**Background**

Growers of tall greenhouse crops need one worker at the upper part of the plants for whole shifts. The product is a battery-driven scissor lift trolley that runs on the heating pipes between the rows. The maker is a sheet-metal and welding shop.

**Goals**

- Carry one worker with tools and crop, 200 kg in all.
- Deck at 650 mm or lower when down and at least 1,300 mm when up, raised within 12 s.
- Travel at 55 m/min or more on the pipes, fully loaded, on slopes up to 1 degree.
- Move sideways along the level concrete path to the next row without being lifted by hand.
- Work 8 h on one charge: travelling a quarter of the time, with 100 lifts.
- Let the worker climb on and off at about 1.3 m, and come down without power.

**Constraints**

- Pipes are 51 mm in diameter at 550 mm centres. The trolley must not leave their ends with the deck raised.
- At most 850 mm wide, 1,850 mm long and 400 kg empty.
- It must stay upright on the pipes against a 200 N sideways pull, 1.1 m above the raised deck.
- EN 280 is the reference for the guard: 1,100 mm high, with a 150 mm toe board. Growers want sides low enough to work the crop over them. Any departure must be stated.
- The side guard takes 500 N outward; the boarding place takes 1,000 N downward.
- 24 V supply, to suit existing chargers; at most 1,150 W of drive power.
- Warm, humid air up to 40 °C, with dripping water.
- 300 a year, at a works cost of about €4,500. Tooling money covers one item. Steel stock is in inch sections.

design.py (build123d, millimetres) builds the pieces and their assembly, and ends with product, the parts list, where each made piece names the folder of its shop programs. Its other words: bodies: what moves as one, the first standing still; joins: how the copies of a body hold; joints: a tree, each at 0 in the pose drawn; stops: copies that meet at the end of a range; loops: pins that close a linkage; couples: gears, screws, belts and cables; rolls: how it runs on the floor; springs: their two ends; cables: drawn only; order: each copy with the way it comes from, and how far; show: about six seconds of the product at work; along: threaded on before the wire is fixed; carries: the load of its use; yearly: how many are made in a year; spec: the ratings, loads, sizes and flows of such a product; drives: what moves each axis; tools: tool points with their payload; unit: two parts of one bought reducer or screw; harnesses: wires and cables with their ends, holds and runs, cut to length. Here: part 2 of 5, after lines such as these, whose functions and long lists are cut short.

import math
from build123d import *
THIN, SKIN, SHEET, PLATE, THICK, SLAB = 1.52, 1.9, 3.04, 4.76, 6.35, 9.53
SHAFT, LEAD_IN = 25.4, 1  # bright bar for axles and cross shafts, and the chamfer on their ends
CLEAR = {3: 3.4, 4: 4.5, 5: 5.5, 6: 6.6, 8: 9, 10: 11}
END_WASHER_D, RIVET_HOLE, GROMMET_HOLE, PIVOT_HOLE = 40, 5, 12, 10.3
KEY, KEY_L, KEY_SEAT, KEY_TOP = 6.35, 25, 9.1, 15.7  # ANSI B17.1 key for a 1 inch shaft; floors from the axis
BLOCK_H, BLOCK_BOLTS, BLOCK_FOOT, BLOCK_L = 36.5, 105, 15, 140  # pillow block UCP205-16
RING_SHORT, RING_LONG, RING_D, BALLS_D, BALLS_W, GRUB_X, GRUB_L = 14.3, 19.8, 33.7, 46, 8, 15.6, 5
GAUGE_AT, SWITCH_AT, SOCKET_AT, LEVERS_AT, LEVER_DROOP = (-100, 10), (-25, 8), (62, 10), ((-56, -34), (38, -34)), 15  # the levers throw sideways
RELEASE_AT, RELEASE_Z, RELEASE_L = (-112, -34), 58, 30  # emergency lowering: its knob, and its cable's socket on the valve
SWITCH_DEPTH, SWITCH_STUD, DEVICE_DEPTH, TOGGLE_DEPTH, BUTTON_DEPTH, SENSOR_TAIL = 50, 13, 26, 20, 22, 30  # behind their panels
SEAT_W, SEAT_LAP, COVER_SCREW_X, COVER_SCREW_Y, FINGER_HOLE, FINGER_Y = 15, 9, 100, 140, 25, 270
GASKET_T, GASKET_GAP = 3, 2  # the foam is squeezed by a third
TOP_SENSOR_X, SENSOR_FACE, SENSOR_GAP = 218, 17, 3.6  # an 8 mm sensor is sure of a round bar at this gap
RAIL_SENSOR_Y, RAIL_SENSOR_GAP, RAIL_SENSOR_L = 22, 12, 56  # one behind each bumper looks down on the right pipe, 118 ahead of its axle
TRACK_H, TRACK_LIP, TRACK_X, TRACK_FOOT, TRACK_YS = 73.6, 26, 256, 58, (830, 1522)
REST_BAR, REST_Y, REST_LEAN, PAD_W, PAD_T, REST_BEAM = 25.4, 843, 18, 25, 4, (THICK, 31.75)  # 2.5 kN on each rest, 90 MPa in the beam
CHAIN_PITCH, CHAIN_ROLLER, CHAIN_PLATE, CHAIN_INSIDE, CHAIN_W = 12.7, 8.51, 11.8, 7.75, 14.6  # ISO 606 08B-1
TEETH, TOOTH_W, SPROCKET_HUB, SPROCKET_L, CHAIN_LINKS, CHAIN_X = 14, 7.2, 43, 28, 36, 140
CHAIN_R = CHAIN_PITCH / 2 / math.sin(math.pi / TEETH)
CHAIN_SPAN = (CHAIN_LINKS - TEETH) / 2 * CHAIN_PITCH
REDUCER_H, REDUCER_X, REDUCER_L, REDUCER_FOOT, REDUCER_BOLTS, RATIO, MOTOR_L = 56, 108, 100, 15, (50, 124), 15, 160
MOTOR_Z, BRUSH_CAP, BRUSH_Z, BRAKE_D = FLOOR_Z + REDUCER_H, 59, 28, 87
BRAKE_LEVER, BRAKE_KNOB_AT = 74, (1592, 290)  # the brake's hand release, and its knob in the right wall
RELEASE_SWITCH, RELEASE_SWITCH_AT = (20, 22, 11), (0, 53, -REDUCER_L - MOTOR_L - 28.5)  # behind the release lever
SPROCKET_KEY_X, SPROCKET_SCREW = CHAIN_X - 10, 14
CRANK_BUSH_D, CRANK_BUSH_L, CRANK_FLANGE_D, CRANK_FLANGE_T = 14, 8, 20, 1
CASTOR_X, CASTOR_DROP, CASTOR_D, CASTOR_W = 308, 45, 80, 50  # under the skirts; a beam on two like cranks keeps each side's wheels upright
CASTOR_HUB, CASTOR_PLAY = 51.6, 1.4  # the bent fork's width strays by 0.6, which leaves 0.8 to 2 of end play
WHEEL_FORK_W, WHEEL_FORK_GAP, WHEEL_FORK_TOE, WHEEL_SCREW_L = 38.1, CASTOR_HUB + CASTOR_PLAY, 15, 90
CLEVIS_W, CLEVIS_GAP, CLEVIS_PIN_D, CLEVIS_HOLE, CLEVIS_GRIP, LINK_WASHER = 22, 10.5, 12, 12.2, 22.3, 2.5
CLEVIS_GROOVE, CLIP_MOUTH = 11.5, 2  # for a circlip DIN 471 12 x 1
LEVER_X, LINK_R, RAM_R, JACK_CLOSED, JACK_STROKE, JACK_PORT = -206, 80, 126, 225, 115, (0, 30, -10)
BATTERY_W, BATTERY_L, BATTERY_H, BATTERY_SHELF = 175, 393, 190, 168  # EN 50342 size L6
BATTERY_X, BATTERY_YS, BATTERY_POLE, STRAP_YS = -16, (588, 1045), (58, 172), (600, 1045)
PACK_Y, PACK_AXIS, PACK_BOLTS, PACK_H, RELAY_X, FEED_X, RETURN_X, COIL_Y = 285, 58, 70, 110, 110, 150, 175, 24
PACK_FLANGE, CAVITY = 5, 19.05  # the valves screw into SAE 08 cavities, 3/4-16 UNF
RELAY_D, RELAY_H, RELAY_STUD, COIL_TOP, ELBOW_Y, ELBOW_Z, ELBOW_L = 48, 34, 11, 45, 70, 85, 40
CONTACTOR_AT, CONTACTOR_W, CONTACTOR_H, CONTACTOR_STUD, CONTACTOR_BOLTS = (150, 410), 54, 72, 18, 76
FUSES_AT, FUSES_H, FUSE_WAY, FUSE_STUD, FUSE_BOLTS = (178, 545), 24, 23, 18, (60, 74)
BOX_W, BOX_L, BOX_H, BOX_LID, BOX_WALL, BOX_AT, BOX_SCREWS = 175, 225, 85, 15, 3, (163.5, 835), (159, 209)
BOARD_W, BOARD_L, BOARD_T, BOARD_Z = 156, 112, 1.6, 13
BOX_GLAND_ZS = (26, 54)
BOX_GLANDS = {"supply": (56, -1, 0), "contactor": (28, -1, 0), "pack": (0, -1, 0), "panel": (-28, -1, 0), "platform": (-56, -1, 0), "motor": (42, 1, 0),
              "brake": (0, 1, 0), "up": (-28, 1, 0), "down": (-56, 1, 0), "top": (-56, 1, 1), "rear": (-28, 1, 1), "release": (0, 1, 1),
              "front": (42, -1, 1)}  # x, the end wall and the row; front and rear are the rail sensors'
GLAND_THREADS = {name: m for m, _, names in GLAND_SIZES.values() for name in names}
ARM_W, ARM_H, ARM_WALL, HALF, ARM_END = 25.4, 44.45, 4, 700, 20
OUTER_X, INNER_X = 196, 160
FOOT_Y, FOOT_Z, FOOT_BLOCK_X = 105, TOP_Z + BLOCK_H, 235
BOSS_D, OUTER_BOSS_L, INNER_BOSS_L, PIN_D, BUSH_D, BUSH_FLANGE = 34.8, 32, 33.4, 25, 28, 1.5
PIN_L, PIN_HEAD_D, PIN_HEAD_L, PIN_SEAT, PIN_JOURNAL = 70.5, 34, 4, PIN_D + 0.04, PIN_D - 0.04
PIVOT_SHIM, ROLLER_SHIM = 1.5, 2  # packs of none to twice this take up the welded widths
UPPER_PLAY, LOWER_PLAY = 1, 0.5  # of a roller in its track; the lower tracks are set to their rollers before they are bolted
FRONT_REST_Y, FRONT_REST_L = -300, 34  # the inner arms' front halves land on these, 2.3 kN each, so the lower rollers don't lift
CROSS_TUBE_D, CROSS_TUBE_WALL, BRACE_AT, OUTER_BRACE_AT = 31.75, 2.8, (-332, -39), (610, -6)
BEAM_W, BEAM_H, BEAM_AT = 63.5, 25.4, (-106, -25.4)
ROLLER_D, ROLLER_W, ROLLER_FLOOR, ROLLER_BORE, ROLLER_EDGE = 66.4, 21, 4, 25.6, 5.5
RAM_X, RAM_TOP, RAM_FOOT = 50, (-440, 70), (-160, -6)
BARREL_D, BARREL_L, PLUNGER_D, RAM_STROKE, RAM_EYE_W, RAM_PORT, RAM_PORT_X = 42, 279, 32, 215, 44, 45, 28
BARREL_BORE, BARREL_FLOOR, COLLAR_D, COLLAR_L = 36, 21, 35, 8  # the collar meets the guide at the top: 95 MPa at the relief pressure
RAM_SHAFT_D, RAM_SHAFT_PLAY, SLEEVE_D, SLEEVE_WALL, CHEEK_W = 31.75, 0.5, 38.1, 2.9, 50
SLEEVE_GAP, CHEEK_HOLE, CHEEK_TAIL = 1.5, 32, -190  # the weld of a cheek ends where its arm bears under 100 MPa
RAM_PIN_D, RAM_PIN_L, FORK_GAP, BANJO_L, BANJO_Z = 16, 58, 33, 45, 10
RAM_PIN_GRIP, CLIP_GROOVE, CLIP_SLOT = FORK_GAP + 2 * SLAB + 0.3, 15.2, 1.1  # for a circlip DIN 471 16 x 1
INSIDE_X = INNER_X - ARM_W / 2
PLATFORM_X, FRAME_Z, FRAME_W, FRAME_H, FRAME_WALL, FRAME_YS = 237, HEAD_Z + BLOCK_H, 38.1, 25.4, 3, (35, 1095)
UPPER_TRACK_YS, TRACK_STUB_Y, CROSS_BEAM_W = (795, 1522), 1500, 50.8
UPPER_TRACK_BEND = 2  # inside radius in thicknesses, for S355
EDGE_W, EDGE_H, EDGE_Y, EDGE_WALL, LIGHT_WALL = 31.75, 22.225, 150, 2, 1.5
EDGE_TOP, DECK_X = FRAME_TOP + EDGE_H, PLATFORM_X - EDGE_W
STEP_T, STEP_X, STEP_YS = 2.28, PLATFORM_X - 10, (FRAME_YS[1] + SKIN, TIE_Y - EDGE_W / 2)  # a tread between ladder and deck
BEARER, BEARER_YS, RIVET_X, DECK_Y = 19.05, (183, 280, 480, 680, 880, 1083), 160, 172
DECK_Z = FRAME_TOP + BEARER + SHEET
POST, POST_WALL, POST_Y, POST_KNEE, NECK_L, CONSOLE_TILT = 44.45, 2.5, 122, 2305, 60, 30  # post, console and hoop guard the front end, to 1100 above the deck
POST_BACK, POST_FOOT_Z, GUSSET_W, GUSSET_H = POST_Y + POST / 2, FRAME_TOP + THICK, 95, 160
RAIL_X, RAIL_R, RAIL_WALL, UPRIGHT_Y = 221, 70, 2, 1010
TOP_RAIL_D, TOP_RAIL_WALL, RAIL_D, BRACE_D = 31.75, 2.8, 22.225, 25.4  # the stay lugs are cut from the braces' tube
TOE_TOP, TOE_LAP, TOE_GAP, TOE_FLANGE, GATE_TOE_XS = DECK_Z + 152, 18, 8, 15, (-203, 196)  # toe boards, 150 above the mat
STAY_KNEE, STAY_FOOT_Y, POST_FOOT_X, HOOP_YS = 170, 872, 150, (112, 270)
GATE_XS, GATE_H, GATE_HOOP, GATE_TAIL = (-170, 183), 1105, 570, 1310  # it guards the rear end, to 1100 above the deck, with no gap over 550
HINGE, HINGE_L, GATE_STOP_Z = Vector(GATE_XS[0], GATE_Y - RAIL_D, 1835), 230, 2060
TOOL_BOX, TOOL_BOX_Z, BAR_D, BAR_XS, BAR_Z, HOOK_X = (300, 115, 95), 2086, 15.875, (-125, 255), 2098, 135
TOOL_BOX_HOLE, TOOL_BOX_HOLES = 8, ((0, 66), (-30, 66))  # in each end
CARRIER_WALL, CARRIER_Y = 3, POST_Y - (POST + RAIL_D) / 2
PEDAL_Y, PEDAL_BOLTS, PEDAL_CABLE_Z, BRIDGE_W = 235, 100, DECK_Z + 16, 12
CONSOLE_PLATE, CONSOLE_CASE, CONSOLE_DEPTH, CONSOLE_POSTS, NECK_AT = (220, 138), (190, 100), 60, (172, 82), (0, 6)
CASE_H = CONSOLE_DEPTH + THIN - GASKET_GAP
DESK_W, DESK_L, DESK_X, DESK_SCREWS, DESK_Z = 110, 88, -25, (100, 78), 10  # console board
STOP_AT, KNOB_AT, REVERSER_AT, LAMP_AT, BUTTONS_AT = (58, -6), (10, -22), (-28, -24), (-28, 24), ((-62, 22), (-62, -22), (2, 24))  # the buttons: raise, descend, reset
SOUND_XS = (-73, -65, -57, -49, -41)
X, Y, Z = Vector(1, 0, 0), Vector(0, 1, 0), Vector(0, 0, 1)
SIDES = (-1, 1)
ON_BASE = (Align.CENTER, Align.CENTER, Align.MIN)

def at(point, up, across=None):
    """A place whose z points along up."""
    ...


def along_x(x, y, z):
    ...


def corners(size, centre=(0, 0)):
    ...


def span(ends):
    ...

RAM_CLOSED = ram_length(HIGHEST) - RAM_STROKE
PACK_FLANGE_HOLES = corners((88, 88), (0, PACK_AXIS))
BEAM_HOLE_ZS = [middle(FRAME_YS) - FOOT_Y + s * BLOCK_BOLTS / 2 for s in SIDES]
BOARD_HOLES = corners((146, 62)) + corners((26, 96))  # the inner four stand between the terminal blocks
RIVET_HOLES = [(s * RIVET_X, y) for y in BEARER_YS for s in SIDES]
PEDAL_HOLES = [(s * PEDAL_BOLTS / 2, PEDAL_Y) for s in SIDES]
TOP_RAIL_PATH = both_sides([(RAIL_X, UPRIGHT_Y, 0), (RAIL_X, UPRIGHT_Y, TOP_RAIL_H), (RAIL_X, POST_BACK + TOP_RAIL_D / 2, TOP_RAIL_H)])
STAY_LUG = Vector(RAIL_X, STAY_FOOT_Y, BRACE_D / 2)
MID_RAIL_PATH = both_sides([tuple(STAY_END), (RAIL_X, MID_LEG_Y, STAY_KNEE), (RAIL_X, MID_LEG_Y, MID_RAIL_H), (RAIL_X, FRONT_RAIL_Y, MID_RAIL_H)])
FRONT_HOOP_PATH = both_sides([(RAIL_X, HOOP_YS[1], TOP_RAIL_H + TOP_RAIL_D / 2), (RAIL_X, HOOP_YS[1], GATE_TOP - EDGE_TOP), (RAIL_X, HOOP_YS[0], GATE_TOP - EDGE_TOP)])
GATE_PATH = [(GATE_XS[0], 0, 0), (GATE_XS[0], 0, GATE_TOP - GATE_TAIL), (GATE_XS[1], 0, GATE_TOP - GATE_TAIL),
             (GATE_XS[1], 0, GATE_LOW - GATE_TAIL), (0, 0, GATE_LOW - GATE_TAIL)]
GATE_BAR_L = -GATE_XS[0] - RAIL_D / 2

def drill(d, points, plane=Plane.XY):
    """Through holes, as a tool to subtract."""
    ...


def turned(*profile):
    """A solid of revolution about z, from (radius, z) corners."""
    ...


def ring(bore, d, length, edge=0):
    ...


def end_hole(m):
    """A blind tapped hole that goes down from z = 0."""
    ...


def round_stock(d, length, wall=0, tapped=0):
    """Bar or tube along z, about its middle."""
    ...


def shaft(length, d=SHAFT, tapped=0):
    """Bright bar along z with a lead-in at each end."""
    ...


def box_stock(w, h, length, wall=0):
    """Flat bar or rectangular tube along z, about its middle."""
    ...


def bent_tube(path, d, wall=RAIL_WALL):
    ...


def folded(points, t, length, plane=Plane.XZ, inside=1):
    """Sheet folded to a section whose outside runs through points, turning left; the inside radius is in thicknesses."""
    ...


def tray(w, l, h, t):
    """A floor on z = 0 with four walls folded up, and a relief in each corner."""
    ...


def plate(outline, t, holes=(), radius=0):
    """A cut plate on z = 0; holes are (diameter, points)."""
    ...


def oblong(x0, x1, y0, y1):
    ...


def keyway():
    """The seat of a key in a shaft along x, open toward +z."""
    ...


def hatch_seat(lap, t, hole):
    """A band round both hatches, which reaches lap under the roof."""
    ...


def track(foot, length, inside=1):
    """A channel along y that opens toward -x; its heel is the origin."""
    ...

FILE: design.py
def make_front_rest():
    """Reaches in from the side of an outer arm to under the closed inner arm."""
    return box_stock(REST_BAR, REST_BAR, FRONT_REST_L)


def make_outer_boss():
    return ring(PIN_D, BOSS_D, OUTER_BOSS_L, 0.5)


def make_inner_boss():
    return ring(BUSH_D, BOSS_D, INNER_BOSS_L, 0.5)


def make_centre_pin(grinding=0):
    """Pressed into the outer boss from z = 0; the thinner length runs in the bushes."""
    seat, journal, head = PIN_SEAT / 2 + grinding, PIN_JOURNAL / 2 + grinding, PIN_HEAD_D / 2
    with BuildPart() as pin:
        add(turned((0, -PIN_HEAD_L), (head - 1, -PIN_HEAD_L), (head, 1 - PIN_HEAD_L), (head, 0), (seat, 0), (seat, OUTER_BOSS_L - 2),
                   (journal, OUTER_BOSS_L - 1), (journal, PIN_L - 1 - grinding), (PIN_JOURNAL / 2 - 1, PIN_L), (0, PIN_L)))
        with Locations((0, 0, PIN_L)):
            add(end_hole(10), mode=Mode.SUBTRACT)
    return pin.part


def make_foot_shaft():
    return shaft(2 * (FOOT_BLOCK_X + 21))


def make_head_shaft():
    return shaft(2 * (PLATFORM_X + 2))


def roller_face(track_x):
    return track_x - SHEET - (LOWER_PLAY if track_x == TRACK_X else UPPER_PLAY)


def make_upper_roller_shaft():
    return shaft(2 * (roller_face(PLATFORM_X) - ROLLER_FLOOR - ROLLER_SHIM))


def make_lower_roller_shaft():
    return shaft(2 * (roller_face(TRACK_X) - ROLLER_FLOOR - ROLLER_SHIM))


def make_cross_tube():
    return round_stock(CROSS_TUBE_D, 2 * INSIDE_X, CROSS_TUBE_WALL)


def make_inner_brace():
    return round_stock(BRACE_D, 2 * (INSIDE_X - SLAB), RAIL_WALL)


def make_outer_brace():
    return round_stock(BRACE_D, 2 * OUTER_X - ARM_W, RAIL_WALL)


def make_roller():
    """A cap on the shaft's end: its rim carries, and its closed face, at z = 0, guides against the track's web."""
    rim, bore = ROLLER_D / 2, ROLLER_BORE / 2
    return turned((0, 0), (rim - ROLLER_EDGE, 0), (rim, ROLLER_EDGE), (rim, ROLLER_W - 1), (rim - 1, ROLLER_W),
                  (bore + 0.5, ROLLER_W), (bore, ROLLER_W - 0.5), (bore, ROLLER_FLOOR), (0, ROLLER_FLOOR))


def make_ram_beam():
    return box_stock(BEAM_W, BEAM_H, 2 * OUTER_X - ARM_W)


def make_ram_fork():
    """One cheek of the fork for a plunger, notched onto the beam; the pin is the origin."""
    beam = Vector(BEAM_AT) - Vector(RAM_FOOT)
    face, top, bottom = beam.X - BEAM_W / 2, beam.Y + BEAM_H / 2, beam.Y - BEAM_H / 2
    with BuildPart() as fork:
        with BuildSketch():
            Circle(18)
            Polygon((-12, -12), (face - 6, bottom), (face, bottom), (face, top), (face + 45, top), (face + 45, top + 5), (5, 16), align=None)
        extrude(amount=SLAB)
        Hole(RAM_PIN_D / 2)
    return fork.part


def make_ram_pin():
    r, root, near, far = RAM_PIN_D / 2 - 0.03, CLIP_GROOVE / 2, RAM_PIN_GRIP, RAM_PIN_GRIP + CLIP_SLOT
    return turned((0, -4), (10, -4), (10.5, -3.5), (10.5, 0), (r, 0), (r, near), (root, near), (root, far), (r, far),
                  (r, RAM_PIN_L - 1), (r - 1, RAM_PIN_L), (0, RAM_PIN_L))


def make_ram_cheek():
    """A strut across an inner arm, from the ram shaft at the origin to the brace, with a tail that tapers along the arm."""
    brace, tip = Vector(BRACE_AT) - Vector(RAM_TOP), Vector(CHEEK_TAIL, 0) - Vector(RAM_TOP)
    root = brace * tip.Y / brace.Y
    with BuildPart() as cheek:
        with BuildSketch():
            SlotCenterPoint(brace / 2 - brace.normalized() * 4, (0, 0), CHEEK_W)
            Polygon(root - Y * 18, tip - Y * 6, tip + Y * 6, root + Y * 18, align=None)
        extrude(amount=SLAB)
        Hole(CHEEK_HOLE / 2)
    return cheek.part


def make_ram_shaft():
    return shaft(2 * INSIDE_X + RAM_SHAFT_PLAY, RAM_SHAFT_D, tapped=10)


def make_side_sleeve():
    return round_stock(SLEEVE_D, INSIDE_X - SLAB - RAM_X - RAM_EYE_W / 2 - SLEEVE_GAP, SLEEVE_WALL)


def make_middle_sleeve():
    return round_stock(SLEEVE_D, 2 * RAM_X - RAM_EYE_W - 0.6, SLEEVE_WALL)


# ---- Platform ----

def make_side_beam():
    """Along z, with the front at +z and the underside at -y."""
    with BuildPart() as beam:
        add(box_stock(FRAME_W, FRAME_H, span(FRAME_YS), FRAME_WALL))
        with BuildSketch(Plane.XZ):
            with Locations(*[(0, z) for z in BEAM_HOLE_ZS]):
                Circle(CLEAR[10] / 2)
        extrude(amount=FRAME_H, mode=Mode.SUBTRACT)
    return beam.part


def make_beam_cap():
    return plate(oblong(-FRAME_W / 2, FRAME_W / 2, -FRAME_H / 2, FRAME_H / 2), SKIN, radius=1.5 * FRAME_WALL)


def make_cross_beam():
    return box_stock(CROSS_BEAM_W, FRAME_H, 2 * (PLATFORM_X - FRAME_W), FRAME_WALL)


def make_upper_track():
    return track(TRACK_LIP, span(UPPER_TRACK_YS), inside=UPPER_TRACK_BEND)


def make_track_tie():
    return box_stock(EDGE_W, EDGE_H, 2 * STEP_X, EDGE_WALL)


def make_track_stub():
    """On the tail of an upper track, where it backs the lip over the closed scissor's roller."""
    return box_stock(EDGE_W, EDGE_H, TRACK_LIP, EDGE_WALL)


def make_step():
    """Lies on the upper tracks at z = 0, with its front edge folded up."""
    return folded([(STEP_YS[0], FRAME_H - 1), (STEP_YS[0], 0), (STEP_YS[1], 0)], STEP_T, 2 * STEP_X, Plane.YZ, UPPER_TRACK_BEND)


def make_deck_edge():
    return box_stock(EDGE_W, EDGE_H, FRAME_YS[1] - EDGE_Y, EDGE_WALL)


def make_deck_bearer():
    with BuildPart() as bearer:
        add(box_stock(BEARER, BEARER, 2 * DECK_X, LIGHT_WALL))
        with BuildSketch(Plane.XZ):
            with Locations((0, -RIVET_X), (0, RIVET_X)):
                Circle(RIVET_HOLE / 2)
        extrude(amount=-BEARER, mode=Mode.SUBTRACT)
    return bearer.part


def make_deck():
    return plate(oblong(1 - DECK_X, DECK_X - 1, DECK_Y, FRAME_YS[1]), SHEET, [(RIVET_HOLE, RIVET_HOLES), (CLEAR[6], PEDAL_HOLES)], 4)


POST_MITRE = (90 - CONSOLE_TILT) / 2


def mitred_post(length):
    """Square tube from z = 0, mitred through its axis at z = length, with the long side at -y."""
    with BuildPart() as tube:
        with Locations((0, 0, (length + POST) / 2)):
            add(box_stock(POST, POST, length + POST, POST_WALL))
        split(bisect_by=Plane((0, 0, length), z_dir=Z.rotate(Axis.X, -POST_MITRE)), keep=Keep.BOTTOM)
    return tube.part


def make_post():
    with BuildPart() as post:
        add(mitred_post(POST_KNEE - FRAME_Z))
        add(drill(GROMMET_HOLE, [(0, PEDAL_CABLE_Z - FRAME_Z)], Plane.XZ.offset(-POST / 2)), mode=Mode.SUBTRACT)  # for the pedal's cable
    return post.part


def make_neck():
    return mitred_post(NECK_L)


def make_tie_bridge():  # across the post's lower end
    return plate(oblong(-POST / 2, POST / 2, -BRIDGE_W / 2, BRIDGE_W / 2), SHEET)


def make_post_foot():
    with BuildPart() as foot:
        add(plate(oblong(-POST_FOOT_X, POST_FOOT_X, -47, 47), THICK, radius=6))
        with BuildSketch():
            RectangleRounded(POST + 0.3, POST + 0.3, 3)
        extrude(amount=THICK, mode=Mode.SUBTRACT)
    return foot.part


def make_gusset():
    with BuildPart() as gusset:
        add(plate([(0, 0), (GUSSET_W, 0), (GUSSET_W, 25), (14, GUSSET_H), (0, GUSSET_H)], PLATE))
        add(plate([(20, 22), (GUSSET_W - 24, 22), (20, GUSSET_H - 53)], PLATE, radius=8), mode=Mode.SUBTRACT)
    return gusset.part


def make_top_rail():
    return bent_tube(TOP_RAIL_PATH, TOP_RAIL_D, TOP_RAIL_WALL)


def make_mid_rail():
    return bent_tube(MID_RAIL_PATH, RAIL_D)


def make_front_hoop():
    """Stands on the top rail and passes in front of the console."""
    return bent_tube(FRONT_HOOP_PATH, RAIL_D)


def make_stay_lug():
    return round_stock(BRACE_D, 28, RAIL_WALL)


def make_side_toe_plate():
    """Laps the outside of a deck edge, with a hole for the stay lug's plug."""
    outline = oblong(POST_Y + PLATE / 2, UPRIGHT_Y + TOP_RAIL_D / 2, -TOE_LAP, TOE_TOP - EDGE_TOP)
    return plate(outline, SKIN, [(27, [(STAY_FOOT_Y, STAY_LUG.Z)])])


def make_front_toe_plate():
    """From the post to a side, behind the gusset; beyond the post's foot it clears the deck edge."""
    foot, wide = POST_FOOT_X - POST / 2, PLATFORM_X - POST / 2
    step, high = EDGE_TOP + 1 - POST_FOOT_Z, TOE_TOP - POST_FOOT_Z
    return plate([(0, 0), (foot, 0), (foot, step), (wide, step), (wide, high), (0, high)], SKIN)


def make_gate_toe_plate():
    """A channel along x that opens to the rear; its back is welded to the gate's tail."""
    high = TOE_TOP - DECK_Z - TOE_GAP
    return folded([(TOE_FLANGE, high), (0, high), (0, 0), (TOE_FLANGE, 0)], SKIN, span(GATE_TOE_XS), Plane.YZ)


def make_gate():
    return bent_tube(GATE_PATH, RAIL_D)


def make_gate_bar():
    """Closes the gate's hoop, which the bender leaves open."""
    return round_stock(RAIL_D, GATE_BAR_L, RAIL_WALL)


def make_hinge_barrel():
    return round_stock(RAIL_D, HINGE_L, tapped=8)


UPRIGHT_FROM_HINGE = Vector(-RAIL_X - HINGE.X, UPRIGHT_Y - HINGE.Y)


def make_hinge_lug():
    """From the hinge's axis along +x to the upright, which it saddles."""
    reach = UPRIGHT_FROM_HINGE.length
    with BuildPart() as lug:
        with BuildSketch():
            Circle(10.5)
            Rectangle(reach - 10.5, 17, align=(Align.MIN, Align.CENTER))
            with Locations((reach, 0)):
                Circle(TOP_RAIL_D / 2, mode=Mode.SUBTRACT)
        extrude(amount=THICK)
        Hole(PIVOT_HOLE / 2)
    return lug.part


def make_gate_stop():
    return plate(oblong(GATE_XS[1] - RAIL_X - 8, 12, -18, 18), PLATE, radius=6)


def make_tool_box():
    with BuildPart() as box:
        add(tray(*TOOL_BOX, THIN))
        for s in SIDES:
            add(drill(TOOL_BOX_HOLE, TOOL_BOX_HOLES, Plane.YZ.offset(s * TOOL_BOX[0] / 2)), mode=Mode.SUBTRACT)
    return box.part


def make_carrier_bar():
    return shaft(span(BAR_XS), BAR_D)


def make_carrier_sleeve():
    return round_stock(RAIL_D, POST, CARRIER_WALL)


def make_carrier_hook():
    return plate([(0, 0), (42, 0), (34, 92), (-14, 92), (-14, 78), (16, 78)], PLATE, radius=2)


def make_console_plate():
    w, l = CONSOLE_PLATE
    low = -CONSOLE_CASE[1] / 2 - 3
    holes = [(30, [NECK_AT]), (CLEAR[4], corners(CONSOLE_POSTS)), (CLEAR[3], corners(DESK_SCREWS, (DESK_X, 0))), (16, [(s * 34, 62) for s in SIDES])]
    return plate(oblong(-w / 2, w / 2, low, low + l), SHEET, holes, 6)


def make_console_case():
    """Its face is z = 0, and it is fitted turned over about x."""
    holes = [(22.3, [STOP_AT]), (16.2, [*BUTTONS_AT, LAMP_AT]), (12.2, [REVERSER_AT, KNOB_AT]), (CLEAR[4], corners(CONSOLE_POSTS))]
    half = CONSOLE_CASE[1] / 2
    with BuildPart() as case:
        add(folded([(-half, CASE_H), (-half, 0), (half, 0), (half, CASE_H)], THIN, CONSOLE_CASE[0] - 2 * THIN, Plane.YZ))
        add(drill(4, [(x, CONSOLE_DEPTH - 8) for x in SOUND_XS], Plane.XZ.offset(-CONSOLE_CASE[1] / 2)), mode=Mode.SUBTRACT)  # sound and drain, below
        for d, points in holes:
            add(drill(d, [(x, -y) for x, y in points]), mode=Mode.SUBTRACT)
    return case.part


def make_console_end():
    """Closes an end of the case, with a seam all round."""
    with BuildPart() as piece:
        with BuildSketch() as outline:
            Rectangle(CONSOLE_CASE[1], CASE_H, align=(Align.CENTER, Align.MAX))
            fillet(outline.vertices().group_by(Axis.Y)[-1], 2 * THIN)
        extrude(amount=THIN)
    return piece.part


def make_motor_board():
    return plate(oblong(-BOARD_W / 2, BOARD_W / 2, -BOARD_L / 2, BOARD_L / 2), BOARD_T, [(3.2, BOARD_HOLES)])


def make_console_board():
    return plate(oblong(-DESK_W / 2, DESK_W / 2, -DESK_L / 2, DESK_L / 2), BOARD_T, [(3.2, corners(DESK_SCREWS))])


# ---- Standard parts ----

FLANGED = {6: (10, 14.2, 1.1), 8: (13, 18, 1.2), 10: (15, 22.3, 1.5)}  # across flats, flange, its edge
WELD_NUTS = {4: (7, 3.5), 6: (10, 5), 8: (14, 6.5)}  # DIN 928: across flats, height


def hexagon(flats, height, bore=0):
    with BuildPart() as piece:
        with BuildSketch():
            RegularPolygon(flats / 2, 6, major_radius=False)
        extrude(amount=height)
        if bore:
            Hole(bore / 2)
    return piece.part


def flange_bolt(m, length):
    flats, flange, edge = FLANGED[m]
    with BuildPart() as bolt:
        add(turned((0, -length), (m / 2 - 0.6, -length), (m / 2, 0.6 - length), (m / 2, 0), (flange / 2, 0), (flange / 2, edge), (0, edge)))
        add(hexagon(flats, {6: 6.6, 8: 8.1, 10: 9.2}[m]))
    return bolt.part


def flange_nut(m):
    flats, flange, edge = FLANGED[m]
    with BuildPart() as nut:
        add(ring(m, flange, edge))
        add(hexagon(flats, m, m))
    return nut.part


def weld_nut(m):
    flats, height = WELD_NUTS[m]
    return plate(oblong(-flats / 2, flats / 2, -flats / 2, flats / 2), height, [(m, [(0, 0)])], 1)


def make_wheel_screw():
    with BuildPart() as bolt:
        add(turned((0, -WHEEL_SCREW_L), (5, -WHEEL_SCREW_L), (6, 1 - WHEEL_SCREW_L), (6, 0), (0, 0)))
        add(hexagon(18, 7.5))
    return bolt.part


def make_wheel_nut():
    with BuildPart() as nut:
        add(hexagon(18, 10.8, 12))
        add(turned((6, 10.8), (8.4, 10.8), (7.2, 14.4), (6, 14.4)))
    return nut.part


def clevis_pin(grip):
    r, root, far = CLEVIS_PIN_D / 2, CLEVIS_GROOVE / 2, grip + CLIP_SLOT
    return turned((0, -3), (8, -3), (9, -2), (9, 0), (r, 0), (r, grip), (root, grip), (root, far), (r, far), (r, far + 2), (r - 1, far + 3), (0, far + 3))


def socketed(profile, key, top, depth):
    with BuildPart() as screw:
        add(turned(*profile))
        with Locations((0, 0, top - depth)):
            add(hexagon(key, depth), mode=Mode.SUBTRACT)
    return screw.part


def button_screw(m, length):
    head, key = {3: (5.7, 2), 4: (7.6, 2.5), 5: (9.5, 3), 6: (10.5, 4), 8: (14, 5)}[m]
    high = 0.55 * m
    return socketed([(0, -length), (0.4 * m, -length), (m / 2, 0.1 * m - length), (m / 2, 0), (head / 2, 0), (head / 2, 0.15 * high),
                     (0.42 * head, 0.55 * high), (0.22 * head + 0.2, high), (0, high)], key, high, 0.3 * m)


def set_screw(m, length):
    return socketed([(0, -length), (0.4 * m, -length), (m / 2, 0.1 * m - length), (m / 2, 0), (0, 0)], m / 2, 0, 3.5)


def shoulder_screw(d, length):
    m, thread, head, high = {10: (8, 13, 16, 7), 12: (10, 16, 18, 8)}[d]
    r = d / 2 - 0.02
    return socketed([(0, -thread), (m / 2, -thread), (m / 2, 0), (r, 0), (r, length), (head / 2, length), (head / 2, length + high), (0, length + high)],
                    d / 2, length + high, 4.5)


def make_weld_stud():
    return turned((0, 0), (4.5, 0), (4.5, 1), (4, 1), (4, 16), (0, 16))


def make_rivet():
    back = -SHEET - LIGHT_WALL
    return turned((0, 2), (2.5, 1.8), (5, 0.7), (5, 0), (2.4, 0), (2.4, back), (3.5, back), (3.5, back - 2), (2.6, back - 4.8), (0, back - 4.8))


def make_key():
    with BuildPart() as key:
        with BuildSketch(Plane.XY.offset(KEY_SEAT)):
            SlotOverall(KEY_L - 0.2, KEY)
        extrude(amount=KEY)
    return key.part


def circlip(groove, d):
    with BuildPart() as clip:
        add(ring(groove, d, 1))
        Box(CLIP_MOUTH, d, 3, align=(Align.CENTER, Align.MIN, Align.CENTER), mode=Mode.SUBTRACT)
    return clip.part


def make_spring_cotter():  # its straight leg lies along x
    with BuildPart() as cotter:
        with BuildLine() as line:
            FilletPolyline((-18, 0), (27, 0), (27, 12), (17, 12), (11, 4), (0, 10.7), (-11, 4), (-18, 9), radius=3)
        with BuildSketch(Plane.YZ.offset(-18)):
            Circle(1.25)
        sweep(path=line.wire())
    return cotter.part


def make_pivot_bush():
    return turned((PIN_D / 2, -10), (BUSH_D / 2, -10), (BUSH_D / 2, 0), (17.5, 0), (17.5, BUSH_FLANGE), (PIN_D / 2, BUSH_FLANGE))


def make_crank_bush():
    bore, seat, flange = CLEVIS_PIN_D / 2 + 0.03, CRANK_BUSH_D / 2, CRANK_FLANGE_D / 2
    return turned((bore, -CRANK_BUSH_L), (seat, -CRANK_BUSH_L), (seat, 0), (flange, 0), (flange, CRANK_FLANGE_T), (bore, CRANK_FLANGE_T))


def make_pillow_block():
    """Housing and outer ring: the shaft lies along x through the origin, the foot is below."""
    with BuildPart() as block:
        with BuildSketch(Plane.XY.offset(-BLOCK_H)):
            RectangleRounded(38, BLOCK_L, 10)
            with Locations(*[(0, s * BLOCK_BOLTS / 2) for s in SIDES]):
                SlotOverall(18, 13, rotation=90, mode=Mode.SUBTRACT)
        extrude(amount=BLOCK_FOOT)
        with BuildSketch(Plane.YZ):
            Circle(34.5)
            Polygon((-40, -30), (40, -30), (34, 5), (-34, 5), align=None)
        extrude(amount=12.5, both=True)
        with Locations(Rot(40, 0, 0)):
            Cylinder(3, 42, align=ON_BASE)  # grease nipple
        with Locations(along_x(-12.5, 0, 0), along_x(12.5, 0, 0)):
            Cylinder(21, 8, mode=Mode.SUBTRACT)  # the seals lie deep
        with Locations(along_x(0, 0, 0)):
            Cylinder(BALLS_D / 2 + 0.05, BALLS_W + 0.1, mode=Mode.SUBTRACT)
        add(drill(RING_D + 0.1, [(0, 0)], Plane.YZ), mode=Mode.SUBTRACT)
    return block.part


GRUBS = [Rot(a, 0, 0) * Pos(GRUB_X, 0, SHAFT / 2 + GRUB_L) for a in (-60, 60)]


def make_bearing_ring():
    """The inner ring with its balls and cage; its long end, with the grub screws, is at +x."""
    with BuildPart() as piece:
        with Locations(along_x(-RING_SHORT, 0, 0)):
            add(ring(SHAFT, RING_D, RING_SHORT + RING_LONG, 0.6))
        with Locations(along_x(-BALLS_W / 2, 0, 0)):
            add(ring(RING_D - 2, BALLS_D, BALLS_W, 0.6))
        with Locations(*GRUBS):
            Cylinder(3, 2 * GRUB_L + 2, mode=Mode.SUBTRACT)
    return piece.part


def make_hatch_gasket():
    return hatch_seat(-0.2, GASKET_T, CLEAR[5])


def make_cover_plug():
    r = FINGER_HOLE / 2
    return turned((0, 1.5), (r + 3, 1.5), (r + 4, 0), (r, 0), (r, -SHEET), (r + 1, -SHEET), (r - 1, -SHEET - 3), (r - 3, -SHEET - 3), (r - 3, -1), (0, -1))


def make_rest_pad():
    return plate(oblong(-PAD_W / 2, PAD_W / 2, -PAD_W / 2, PAD_W / 2), PAD_T, radius=2)


PLUG_RIBS = (-3, -6.5, -10)  # the ribs are drawn as they lie, bent, in the tube


def make_round_plug():
    rib, stem = BRACE_D / 2 - RAIL_WALL + 0.1, BRACE_D / 2 - RAIL_WALL - 1.2
    ribs = [corner for z in PLUG_RIBS for corner in ((stem, z), (rib, z), (rib, z - 1), (stem, z - 2))]
    return turned((0, 6), (9, 5), (BRACE_D / 2, 2), (BRACE_D / 2, 0), (stem, 0), *ribs, (stem - 1.5, ribs[-1][1]), (stem - 1.5, 0), (0, 0))


def make_flat_plug():
    with BuildPart() as plug:
        with BuildSketch():
            RectangleRounded(EDGE_W, EDGE_H, 3)
        extrude(amount=5)
        fillet(plug.edges().group_by(Axis.Z)[-1], 2)
        with BuildSketch():
            RectangleRounded(EDGE_W - 2 * EDGE_WALL - 2.4, EDGE_H - 2 * EDGE_WALL - 2.4, 1)
        extrude(amount=-12)
        with BuildSketch(*[Plane.XY.offset(z) for z in PLUG_RIBS]):
            RectangleRounded(EDGE_W - 2 * EDGE_WALL + 0.2, EDGE_H - 2 * EDGE_WALL + 0.2, 2)
        extrude(amount=-1)
        Box(EDGE_W - 9.4, EDGE_H - 9.4, 12, align=(Align.CENTER, Align.CENTER, Align.MAX), mode=Mode.SUBTRACT)
    return plug.part


def make_grip_mat():  # between the rows of rivets
    return plate(oblong(12 - RIVET_X, RIVET_X - 12, PEDAL_Y + 135, FRAME_YS[1] - 15), 1, radius=12)


def make_step_mat():
    return plate(oblong(20 - STEP_X, STEP_X - 20, STEP_YS[0] + 20, STEP_YS[1] - 15), 1, radius=12)


# ---- Travel drive, bought ----

def make_sprocket():
    """A tooth gap and the keyway point along +x; the hub is toward +z."""
    bore, hub, flank, tip = SHAFT / 2 + 0.02, SPROCKET_HUB / 2, CHAIN_R - 3, CHAIN_R + 2.4
    face, back = TOOTH_W / 2, SPROCKET_L - TOOTH_W / 2
    with BuildPart() as sprocket:
        add(turned((bore, 0.5 - face), (bore + 0.5, -face), (flank, -face), (tip, 1.3 - face), (tip, face - 1.3), (flank, face), (hub, face), (hub, back),
                   (bore + 0.5, back), (bore, back - 0.5)))
        with BuildSketch():
            with PolarLocations(CHAIN_R, TEETH):
                Circle(0.51 * CHAIN_ROLLER)
                Polygon((-1.7, -3.9), (4.2, -6.6), (4.2, 6.6), (-1.7, 3.9), align=None)
        extrude(amount=face, both=True, mode=Mode.SUBTRACT)
        Box(KEY_TOP, KEY, 60, align=(Align.MIN, Align.CENTER, Align.CENTER), mode=Mode.SUBTRACT)
        with Locations(along_x(0, 0, SPROCKET_SCREW)):
            Cylinder(3, 30, align=ON_BASE, mode=Mode.SUBTRACT)
    return sprocket.part

def chain_pins():
    run, pins = CHAIN_SPAN / CHAIN_PITCH, []
    for k in range(CHAIN_LINKS // 2):
        if k < run:
            pins.append(Vector(k * CHAIN_PITCH, CHAIN_R))
        else:
            pins.append(Vector(CHAIN_SPAN, 0) + Vector(0, CHAIN_R).rotate(Axis.Z, (run - k) * 360 / TEETH))
    return pins + [Vector(CHAIN_SPAN, 0) - p for p in pins]


def make_chain():
    """Round the axle's sprocket at the origin and the motor's on +x."""
    pins = chain_pins()
    links = [Location((p + q) / 2, math.degrees(math.atan2(q.Y - p.Y, q.X - p.X))) for p, q in zip(pins, pins[1:] + pins[:1])]
    with BuildPart() as chain:
        with BuildSketch(Plane.XY.offset(CHAIN_INSIDE / 2), Plane.XY.offset(-CHAIN_W / 2)):
            with Locations(*pins):
                Circle(CHAIN_PLATE / 2)
            with Locations(*links):
                Rectangle(CHAIN_PITCH - 4, 0.8 * CHAIN_PLATE)
        extrude(amount=(CHAIN_W - CHAIN_INSIDE) / 2)
        with Locations(*pins):
            Cylinder(CHAIN_ROLLER / 2, CHAIN_INSIDE)
    return chain.part


def make_reducer():
    """The gearmotor's parts lie along z, with the output face at z = 0 and the foot toward -y."""
    with BuildPart() as case:
        add(turned((0, 0), (38, 0), (45, -7), (45, -REDUCER_L), (0, -REDUCER_L)))
        with Locations((0, -REDUCER_H, -REDUCER_L / 2)):
            Box(REDUCER_BOLTS[1] + 26, REDUCER_FOOT, REDUCER_BOLTS[0] + 30, align=(Align.CENTER, Align.MIN, Align.CENTER))
            Box(56, 24, 70, align=(Align.CENTER, Align.MIN, Align.CENTER))
        add(turned((0, 0), (12.75, 0), (12.75, -35), (36, -35), (36, -88), (7.05, -88), (7.05, -REDUCER_L), (0, -REDUCER_L)), mode=Mode.SUBTRACT)
        add(drill(8, corners(REDUCER_BOLTS[::-1], (0, -REDUCER_L / 2)), Plane.XZ.offset(REDUCER_H)), mode=Mode.SUBTRACT)
    return case.part


def make_reducer_output():
    """Shaft and planet carrier."""
    tip = CHAIN_X + 6 - REDUCER_X
    with BuildPart() as output:
        add(turned((0, tip), (11.7, tip), (SHAFT / 2, tip - 1), (SHAFT / 2, -35.2), (35, -35.2), (35, -87.8), (7.5, -87.8), (7.5, -60), (0, -60)))
        with Locations(at((0, 0, SPROCKET_KEY_X - REDUCER_X), X, Z)):
            add(keyway(), mode=Mode.SUBTRACT)
    return output.part


MOTOR_TAIL = -REDUCER_L - MOTOR_L


def make_motor_stator():
    with BuildPart() as stator:
        add(turned((7.05, -REDUCER_L), (50, -REDUCER_L), (50, MOTOR_TAIL + 4), (46, MOTOR_TAIL), (7.05, MOTOR_TAIL), (7.05, MOTOR_TAIL + 14),
                   (34, MOTOR_TAIL + 14), (34, -REDUCER_L - 14), (7.05, -REDUCER_L - 14)))
        with Locations(*[at((s * (BRUSH_CAP - 12), 0, MOTOR_TAIL + BRUSH_Z), X * s) for s in SIDES]):
            Cylinder(11, 12, align=ON_BASE)  # brush cap and cable entry
    return stator.part


def make_motor_armature():
    return turned((0, -62), (7, -62), (7, -REDUCER_L - 14.2), (33, -REDUCER_L - 14.2), (33, MOTOR_TAIL + 45), (17, MOTOR_TAIL + 42),
                  (17, MOTOR_TAIL + 14.2), (7, MOTOR_TAIL + 14.2), (7, MOTOR_TAIL - 0.2), (30, MOTOR_TAIL - 0.2), (30, MOTOR_TAIL - 7), (0, MOTOR_TAIL - 7))


def make_motor_brake():
    with BuildPart() as brake:
        add(turned((32, MOTOR_TAIL), (BRAKE_D / 2, MOTOR_TAIL), (BRAKE_D / 2, MOTOR_TAIL - 34), (41, MOTOR_TAIL - 36.3), (12, MOTOR_TAIL - 36.3),
                   (12, MOTOR_TAIL - 7.2), (32, MOTOR_TAIL - 7.2)))
        with Locations((0, BRAKE_LEVER, MOTOR_TAIL - 20)):
            Cylinder(4, 20, align=ON_BASE)  # the release cable's socket
            with Locations((0, 8)):
                Box(16, BRAKE_LEVER - 30, 6, align=(Align.CENTER, Align.MAX, Align.CENTER))  # release lever
    return brake.part


def make_release_switch():
    """Part of the brake: the release lever holds it closed, and lets it open as soon as it is pulled."""
    with BuildPart() as switch:
        with Locations(RELEASE_SWITCH_AT):
            Box(*RELEASE_SWITCH)
        with Locations(Z * RELEASE_SWITCH_AT[2]):
            Cylinder(BRAKE_D / 2, RELEASE_SWITCH[2], mode=Mode.SUBTRACT)
    return switch.part


def make_transfer_wheel():
    """It stands in the middle of the fork, whose gap begins at z = 0."""
    rim, side = CASTOR_D / 2, (WHEEL_FORK_GAP - CASTOR_W) / 2
    half = [(6.05, CASTOR_PLAY / 2), (11, CASTOR_PLAY / 2), (11, side), (18, side), (20, 12), (28, 12), (30, side), (rim - 3, side), (rim, side + 3)]
    return turned(*half, *[(r, WHEEL_FORK_GAP - z) for r, z in half[::-1]])


# ---- Hydraulics, bought ----

def make_ram_barrel():
    """Along z from its eye, with a G 1/4 port on each side."""
    r, bore, seal = BARREL_D / 2, PLUNGER_D / 2 + 0.05, PLUNGER_D / 2 + 2.5
    eye, side, guide = RAM_SHAFT_D / 2 + 0.06, RAM_EYE_W / 2 + 0.2, BARREL_FLOOR + COLLAR_L + RAM_STROKE
    with BuildPart() as barrel:
        add(turned((0, 0), (r, 0), (r, BARREL_L - 2), (r - 2, BARREL_L), (0, BARREL_L)))
        with Locations(along_x(0, 0, 0)):
            Cylinder(22, RAM_EYE_W)
            add(turned((0, -side), (eye + 1, -side), (eye, 1 - side), (eye, side - 1), (eye + 1, side), (0, side)), mode=Mode.SUBTRACT)
        with Locations(along_x(0, 0, RAM_PORT)):
            Cylinder(10, 2 * RAM_PORT_X)
            Cylinder(6.6, 2 * RAM_PORT_X, mode=Mode.SUBTRACT)
        add(turned((0, BARREL_FLOOR), (BARREL_BORE / 2, BARREL_FLOOR), (BARREL_BORE / 2, guide), (bore, guide), (bore, BARREL_L - 14), (seal, BARREL_L - 14), (seal, BARREL_L - 7),
                   (bore, BARREL_L - 7), (bore, BARREL_L), (0, BARREL_L)), mode=Mode.SUBTRACT)  # oil room, guide and seal groove
    return barrel.part


def make_ram_seal():
    r = PLUNGER_D / 2
    return turned((r, BARREL_L - 14), (r + 1.2, BARREL_L - 11), (r + 2.5, BARREL_L - 14), (r + 2.5, BARREL_L - 7), (r, BARREL_L - 7))


def make_ram_plunger():
    r, tail = PLUNGER_D / 2, BARREL_FLOOR - RAM_CLOSED
    with BuildPart() as plunger:
        add(turned((0, tail), (COLLAR_D / 2, tail), (COLLAR_D / 2, tail + COLLAR_L), (r, tail + COLLAR_L), (r, 12), (r - 4, 16), (0, 16)))
        add(drill(RAM_PIN_D + 0.05, [(0, 0)], Plane.YZ), mode=Mode.SUBTRACT)
    return plunger.part


def make_link_pipe():
    gap = 2 * (RAM_X - RAM_PORT_X)
    with BuildPart() as pipe:
        Cylinder(6.6, gap + 18)
        with Locations((0, 0, -gap / 2), (0, 0, gap / 2 - 12)):
            add(hexagon(19, 12))
        Hole(2.5)
    return pipe.part


def make_burst_valve():
    """A banjo valve on the ram's port at z = 0."""
    with BuildPart() as valve:
        add(turned((0, -9), (6.6, -9), (6.6, 0), (11, 0), (11, 20), (0, 20)))
        with Locations((0, 0, 20)):
            add(hexagon(19, 6))
        with Locations(along_x(0, 0, BANJO_Z)):
            Cylinder(7, BANJO_L, align=ON_BASE)
            Cylinder(2, BANJO_L, align=ON_BASE, mode=Mode.SUBTRACT)
        Cylinder(2.5, 26, mode=Mode.SUBTRACT)
    return valve.part


def make_port_plug():
    return socketed([(0, -9), (6.6, -9), (6.6, 0), (9, 0), (9, 4), (0, 4)], 6, 4, 6)


def clevis(throat):
    """A fork of the transfer ram; its pin lies along x through the origin, and its root is toward +z."""
    with BuildPart() as fork:
        with BuildSketch(Plane.YZ):
            Circle(CLEVIS_PIN_D)
            Rectangle(2 * CLEVIS_PIN_D, throat + 8, align=(Align.CENTER, Align.MIN))
            Circle(CLEVIS_PIN_D / 2 + 0.05, mode=Mode.SUBTRACT)
        extrude(amount=CLEVIS_W / 2, both=True)
        Box(CLEVIS_GAP, 3 * CLEVIS_PIN_D, 2 * throat, mode=Mode.SUBTRACT)
    return fork.part


def make_jack_barrel():
    """The transfer ram, along z from its pin, with an elbow toward +y."""
    with BuildPart() as barrel:
        add(clevis(18))
        add(turned((0, 20), (14, 20), (14, JACK_CLOSED - 36), (0, JACK_CLOSED - 36)))
        with Locations(at((0, 0, 36), Y)):
            Cylinder(8, 40, align=ON_BASE)
        with Locations(JACK_PORT):
            Cylinder(7, 46, align=ON_BASE)
        add(turned((0, 30), (10, 30), (10, 50 + JACK_STROKE), (6.05, 50 + JACK_STROKE), (6.05, JACK_CLOSED), (0, JACK_CLOSED)), mode=Mode.SUBTRACT)
    return barrel.part


def make_jack_rod():
    with BuildPart() as rod:
        add(turned((0, 30), (9.95, 30), (9.95, 50), (6, 50), (6, JACK_CLOSED - 30), (0, JACK_CLOSED - 30)))
        with Locations(at((0, 0, JACK_CLOSED), -Z)):
            add(clevis(25))
    return rod.part


STUD_SEAT = 4  # a terminal's face above what it stands on


def terminal():
    """An M6 stud with its nut, and room under this for two ring lugs."""
    with BuildPart() as stud:
        Cylinder(6, STUD_SEAT, align=ON_BASE)
        Cylinder(3, STUD_SEAT + 9, align=ON_BASE)
        with Locations((0, 0, STUD_SEAT + 3)):
            add(hexagon(10, 5))
    return stud.part


def make_pump_block():
    """Manifold with gear pump, check and relief valve and two elbows."""
    with BuildPart() as block:
        Box(70, 100, PACK_H, align=ON_BASE)
        chamfer(block.edges().filter_by(Axis.X), 3)
        with Locations(at((-35, 0, PACK_AXIS), -X)):
            Box(56, 64, 60, align=ON_BASE)  # gear pump, inside the tank
        with Locations(at((-95, 0, PACK_AXIS - 22), -X)):
            Cylinder(18, 45, align=ON_BASE)  # strainer
        for s in SIDES:
            with Locations(at((0, s * 50, ELBOW_Z), Y * s)):
                add(hexagon(19, 30))
            with Locations(at((0, s * ELBOW_Y, ELBOW_Z), X * -s)):
                Cylinder(7, ELBOW_L, align=ON_BASE)
        with Locations(at((-15, -50, 35), -Y), at((15, -50, 35), -Y)):
            add(hexagon(22, 14))  # relief valve and lowering throttle
            Cylinder(5, 26, align=ON_BASE)
        with Locations(*[(0, s * PACK_BOLTS / 2) for s in SIDES]):
            Cylinder(4, 18, align=ON_BASE, mode=Mode.SUBTRACT)
        with Locations(*[(0, s * COIL_Y, PACK_H) for s in SIDES]):
            Cylinder(CAVITY / 2, 60, mode=Mode.SUBTRACT)
        with Locations(*[along_x(0, y, z) for y, z in PACK_FLANGE_HOLES]):
            Cylinder(3, 70, mode=Mode.SUBTRACT)
    return block.part


PUMP_MOTOR_TOP = PACK_AXIS + 48


def pack_flange(x):
    with BuildPart() as flange:
        with BuildSketch(Plane.YZ.offset(x)):
            with Locations((0, PACK_AXIS)):
                RectangleRounded(102, 102, 7)
                Circle(46, mode=Mode.SUBTRACT)
            with Locations(*PACK_FLANGE_HOLES):
                Circle(CLEAR[6] / 2, mode=Mode.SUBTRACT)
        extrude(amount=PACK_FLANGE)
    return flange.part


def make_pump_motor():
    with BuildPart() as motor:
        with Locations(along_x(35, 0, PACK_AXIS)):
            add(turned((0, 0), (48, 0), (48, 12), (45, 12), (45, 152), (37, 160), (0, 160)))
        add(pack_flange(35))
        with Locations(*[(x, 0, PUMP_MOTOR_TOP - 5) for x in (RELAY_X, FEED_X, RETURN_X)]):
            Box(22, 30, 10)
        with Locations(*[(x, 0, PUMP_MOTOR_TOP) for x in (FEED_X, RETURN_X)]):
            add(terminal())
    return motor.part


def make_start_relay():
    with BuildPart() as relay:
        add(turned((0, 0), (RELAY_D / 2, 0), (RELAY_D / 2, RELAY_H - 4), (RELAY_D / 2 - 3, RELAY_H), (0, RELAY_H)))
        with Locations(*[(0, s * RELAY_STUD, RELAY_H) for s in SIDES]):
            add(terminal())
    return relay.part


def make_oil_tank():
    with BuildPart() as tank:
        with Locations(at((-35, 0, PACK_AXIS), -X)):
            add(turned((45, 0), (48, 0), (48, 40), (55, 52), (55, 143), (43, 155), (0, 155), (0, 152), (42, 152), (52, 142), (52, 53), (45, 41)))
        add(pack_flange(-35 - PACK_FLANGE))
        with Locations((-150, 0, PACK_AXIS + 52)):
            Cylinder(15, 24, align=ON_BASE)  # filler and breather
    return tank.part


def make_solenoid_valve():
    with BuildPart() as valve:
        add(hexagon(24, 8))
        add(turned((0, -28), (6.3, -28), (6.3, -12), (CAVITY / 2, -12), (CAVITY / 2, 0), (0, 0)))
        add(turned((0, 8), (18, 8), (18, 50), (6, 50), (6, 58), (10, 58), (10, 66), (0, 66)))  # coil, and knob for working it by hand
        with Locations((20, 0, COIL_TOP - 11)):
            Box(10, 22, 22)
    return valve.part


def make_lowering_valve():  # a cam head takes the release cable from -x
    with BuildPart() as valve:
        add(make_solenoid_valve())
        with Locations(at((0, 0, RELEASE_Z), -X)):
            Box(22, 16, 22)
            Cylinder(4, RELEASE_L, align=ON_BASE)
    return valve.part


def make_release_knob():
    return panel_device(12, [(0, 26), (8, 25), (10, 21), (8, 17), (3, 16), (3, 4), (9, 3)], DEVICE_DEPTH)


# ---- Electrics, bought ----

def make_battery():
    poles = [(BATTERY_POLE[0], s * BATTERY_POLE[1], BATTERY_SHELF) for s in SIDES]
    with BuildPart() as battery:
        Box(BATTERY_W, BATTERY_L, BATTERY_H, align=ON_BASE)
        fillet(battery.edges().filter_by(Axis.Z), 6)
        chamfer(battery.edges().group_by(Axis.Z)[-1], 2.5)
        with Locations(*poles):
            Box(64, 64, BATTERY_H, align=ON_BASE, mode=Mode.SUBTRACT)
            add(terminal())
        with Locations(*[(0, s * BATTERY_L / 4, BATTERY_H - 4) for s in SIDES]):
            Box(110, 64, 44, mode=Mode.SUBTRACT)
            Box(110, 16, 8)  # a handle over each well
    return battery.part


def make_contactor():
    with BuildPart() as contactor:
        add(plate(oblong(-48, 48, -16, 16), 4, [(CLEAR[6], [(s * CONTACTOR_BOLTS / 2, 0) for s in SIDES])], 5))
        Box(CONTACTOR_W, 40, CONTACTOR_H, align=ON_BASE)
        with Locations(*[(s * CONTACTOR_STUD, 0, CONTACTOR_H) for s in SIDES]):
            add(terminal())
    return contactor.part


def make_fuse_block():
    """Four automatic fuses and a link for the returns, side by side along x."""
    with BuildPart() as block:
        add(plate(oblong(-60, 60, -46, 46), 4, [(CLEAR[6], corners(FUSE_BOLTS)[::3])], 5))
        Box(120, 54, FUSES_H, align=ON_BASE)
        with Locations((0, 0, FUSES_H)):
            with GridLocations(FUSE_WAY, 2 * FUSE_STUD, 5, 2):
                add(terminal())
            with GridLocations(FUSE_WAY, 0, 5, 1):
                Box(12, 16, 7, align=ON_BASE)
    return block.part


def box_shell(height, bore):
    with BuildPart() as shell:
        with BuildSketch():
            RectangleRounded(BOX_W, BOX_L, 8)
        extrude(amount=height)
        with BuildSketch(Plane.XY.offset(BOX_WALL)):
            Rectangle(BOX_W - 2 * BOX_WALL, BOX_L - 2 * BOX_WALL)
            with Locations(*corners(BOX_SCREWS)):
                Rectangle(11, 11, mode=Mode.SUBTRACT)
        extrude(amount=height, mode=Mode.SUBTRACT)
        with Locations(*corners(BOX_SCREWS)):
            Hole(bore / 2)
    return shell.part


def make_board_box():
    with BuildPart() as box:
        add(box_shell(BOX_H, 4))
        with Locations(*[(x, y, BOX_WALL) for x, y in BOARD_HOLES]):
            add(ring(3, 7.5, BOARD_Z - BOX_WALL))
        for name, (x, end, row) in BOX_GLANDS.items():
            with Locations(at((x, end * BOX_L / 2, BOX_GLAND_ZS[row]), Y)):
                Cylinder(GLAND_THREADS[name] / 2 + 0.1, 10, mode=Mode.SUBTRACT)
    return box.part


def make_box_lid():
    return box_shell(BOX_LID, CLEAR[4])


def make_gland(m, bore):
    r = m / 2
    with BuildPart() as gland:
        add(turned((bore / 2, -8), (r, -8), (r, 7), (r + 1.5, 7), (r + 1.5, 18), (r - 1, 23), (bore / 2, 23)))
        add(hexagon({16: 19, 20: 24}[m], 5, m - 4))
    return gland.part


def make_console_gasket():
    w, l = CONSOLE_CASE
    with BuildPart() as gasket:
        with BuildSketch():
            RectangleRounded(w + 4, l + 4, 3)
            Rectangle(w - 7, l - 7, mode=Mode.SUBTRACT)
        extrude(amount=GASKET_T)
    return gasket.part


def make_grommet():
    return turned((3, 2), (8, 2), (8, 0), (6, 0), (6, -POST_WALL), (7, -POST_WALL), (5.5, -POST_WALL - 2.5), (3, -POST_WALL - 2.5))


def make_proximity_sensor():  # its face is at +z
    return turned((0, SENSOR_FACE), (6, SENSOR_FACE), (6, -20), (5, -20), (5, -SENSOR_TAIL), (0, -SENSOR_TAIL))


def make_rail_sensor():  # its face is z = 0
    return turned((0, 0), (8, 0), (8, 10), (9, 10), (9, RAIL_SENSOR_L - 4), (5, RAIL_SENSOR_L), (0, RAIL_SENSOR_L))


def panel_device(m, front, depth):
    """Goes through a panel at z = 0 from the front; front is its outline from the axis outward."""
    return turned(*front, (front[-1][0], 0), (m / 2, 0), (m / 2, -10), (m / 2 - 1.5, -10), (m / 2 - 1.5, -depth), (0, -depth))


def make_main_switch():
    with BuildPart() as switch:
        add(panel_device(22, [(0, 24), (4, 24), (4, 10), (20, 10)], 14))
        with BuildSketch():
            RectangleRounded(64, 64, 6)
        extrude(amount=8)
    return switch.part


def make_switch_handle():
    with BuildPart() as handle:
        add(turned((0, 10), (17, 10), (15, 17), (0, 17)))
        with BuildSketch(Plane.XY.offset(10)):
            SlotOverall(52, 13, rotation=90)
        extrude(amount=28)
        fillet(handle.edges().group_by(Axis.Z)[-1], 3)
        Cylinder(4, 24, align=ON_BASE, mode=Mode.SUBTRACT)
    return handle.part


def contact_block(w, h, depth):
    """Its collar screws onto the switch's neck and clamps the panel."""
    with BuildPart() as block:
        with Locations((0, 0, -depth)):
            Box(w, h, depth - 10, align=ON_BASE)
            Cylinder(14.5, depth - THIN, align=ON_BASE)
        Cylinder(11, 30, mode=Mode.SUBTRACT)
    return block.part


def make_switch_contacts():
    with BuildPart() as block:
        add(contact_block(54, 46, SWITCH_DEPTH))
        with Locations(*[at((0, s * SWITCH_STUD, -SWITCH_DEPTH), -Z) for s in SIDES]):
            add(terminal())
    return block.part


def make_charging_socket():
    return panel_device(22, [(0, 38), (20, 38), (25, 33), (25, 24), (21, 24), (21, 6), (29, 5)], DEVICE_DEPTH)


def make_battery_gauge():
    return panel_device(22, [(0, 4), (21, 4), (22, 6), (26, 5)], DEVICE_DEPTH)


def make_lever_switch():
    with BuildPart() as switch:
        with Locations((0, 0, -THIN - TOGGLE_DEPTH)):
            Box(26, 17, TOGGLE_DEPTH, align=ON_BASE)
            Cylinder(6, TOGGLE_DEPTH + THIN + 8, align=ON_BASE)
        with Locations(Pos(0, 0, 6) * Rot(LEVER_DROOP, 0, 0)):
            Cylinder(2.25, 14, align=ON_BASE)
    return switch.part


def make_lever_grip():
    return turned((2.25, 5), (5, 5), (7, 25), (7, 62), (4, 66), (0, 66), (0, 14), (2.25, 14))


def make_stop_button():
    return panel_device(22, [(0, 20), (10, 20), (10, 11), (14.75, 11)], 14)


def make_stop_head():
    return turned((0, 20), (12, 20), (20, 26), (20, 33), (14, 38), (0, 39))


def make_stop_contacts():
    return contact_block(30, 36, 47)


def make_push_button():
    return panel_device(16, [(0, 6), (7, 6), (7, 4), (11, 3)], BUTTON_DEPTH)


def make_signal_lamp():
    return panel_device(16, [(0, 10), (6, 9), (9, 4), (11, 3)], BUTTON_DEPTH)
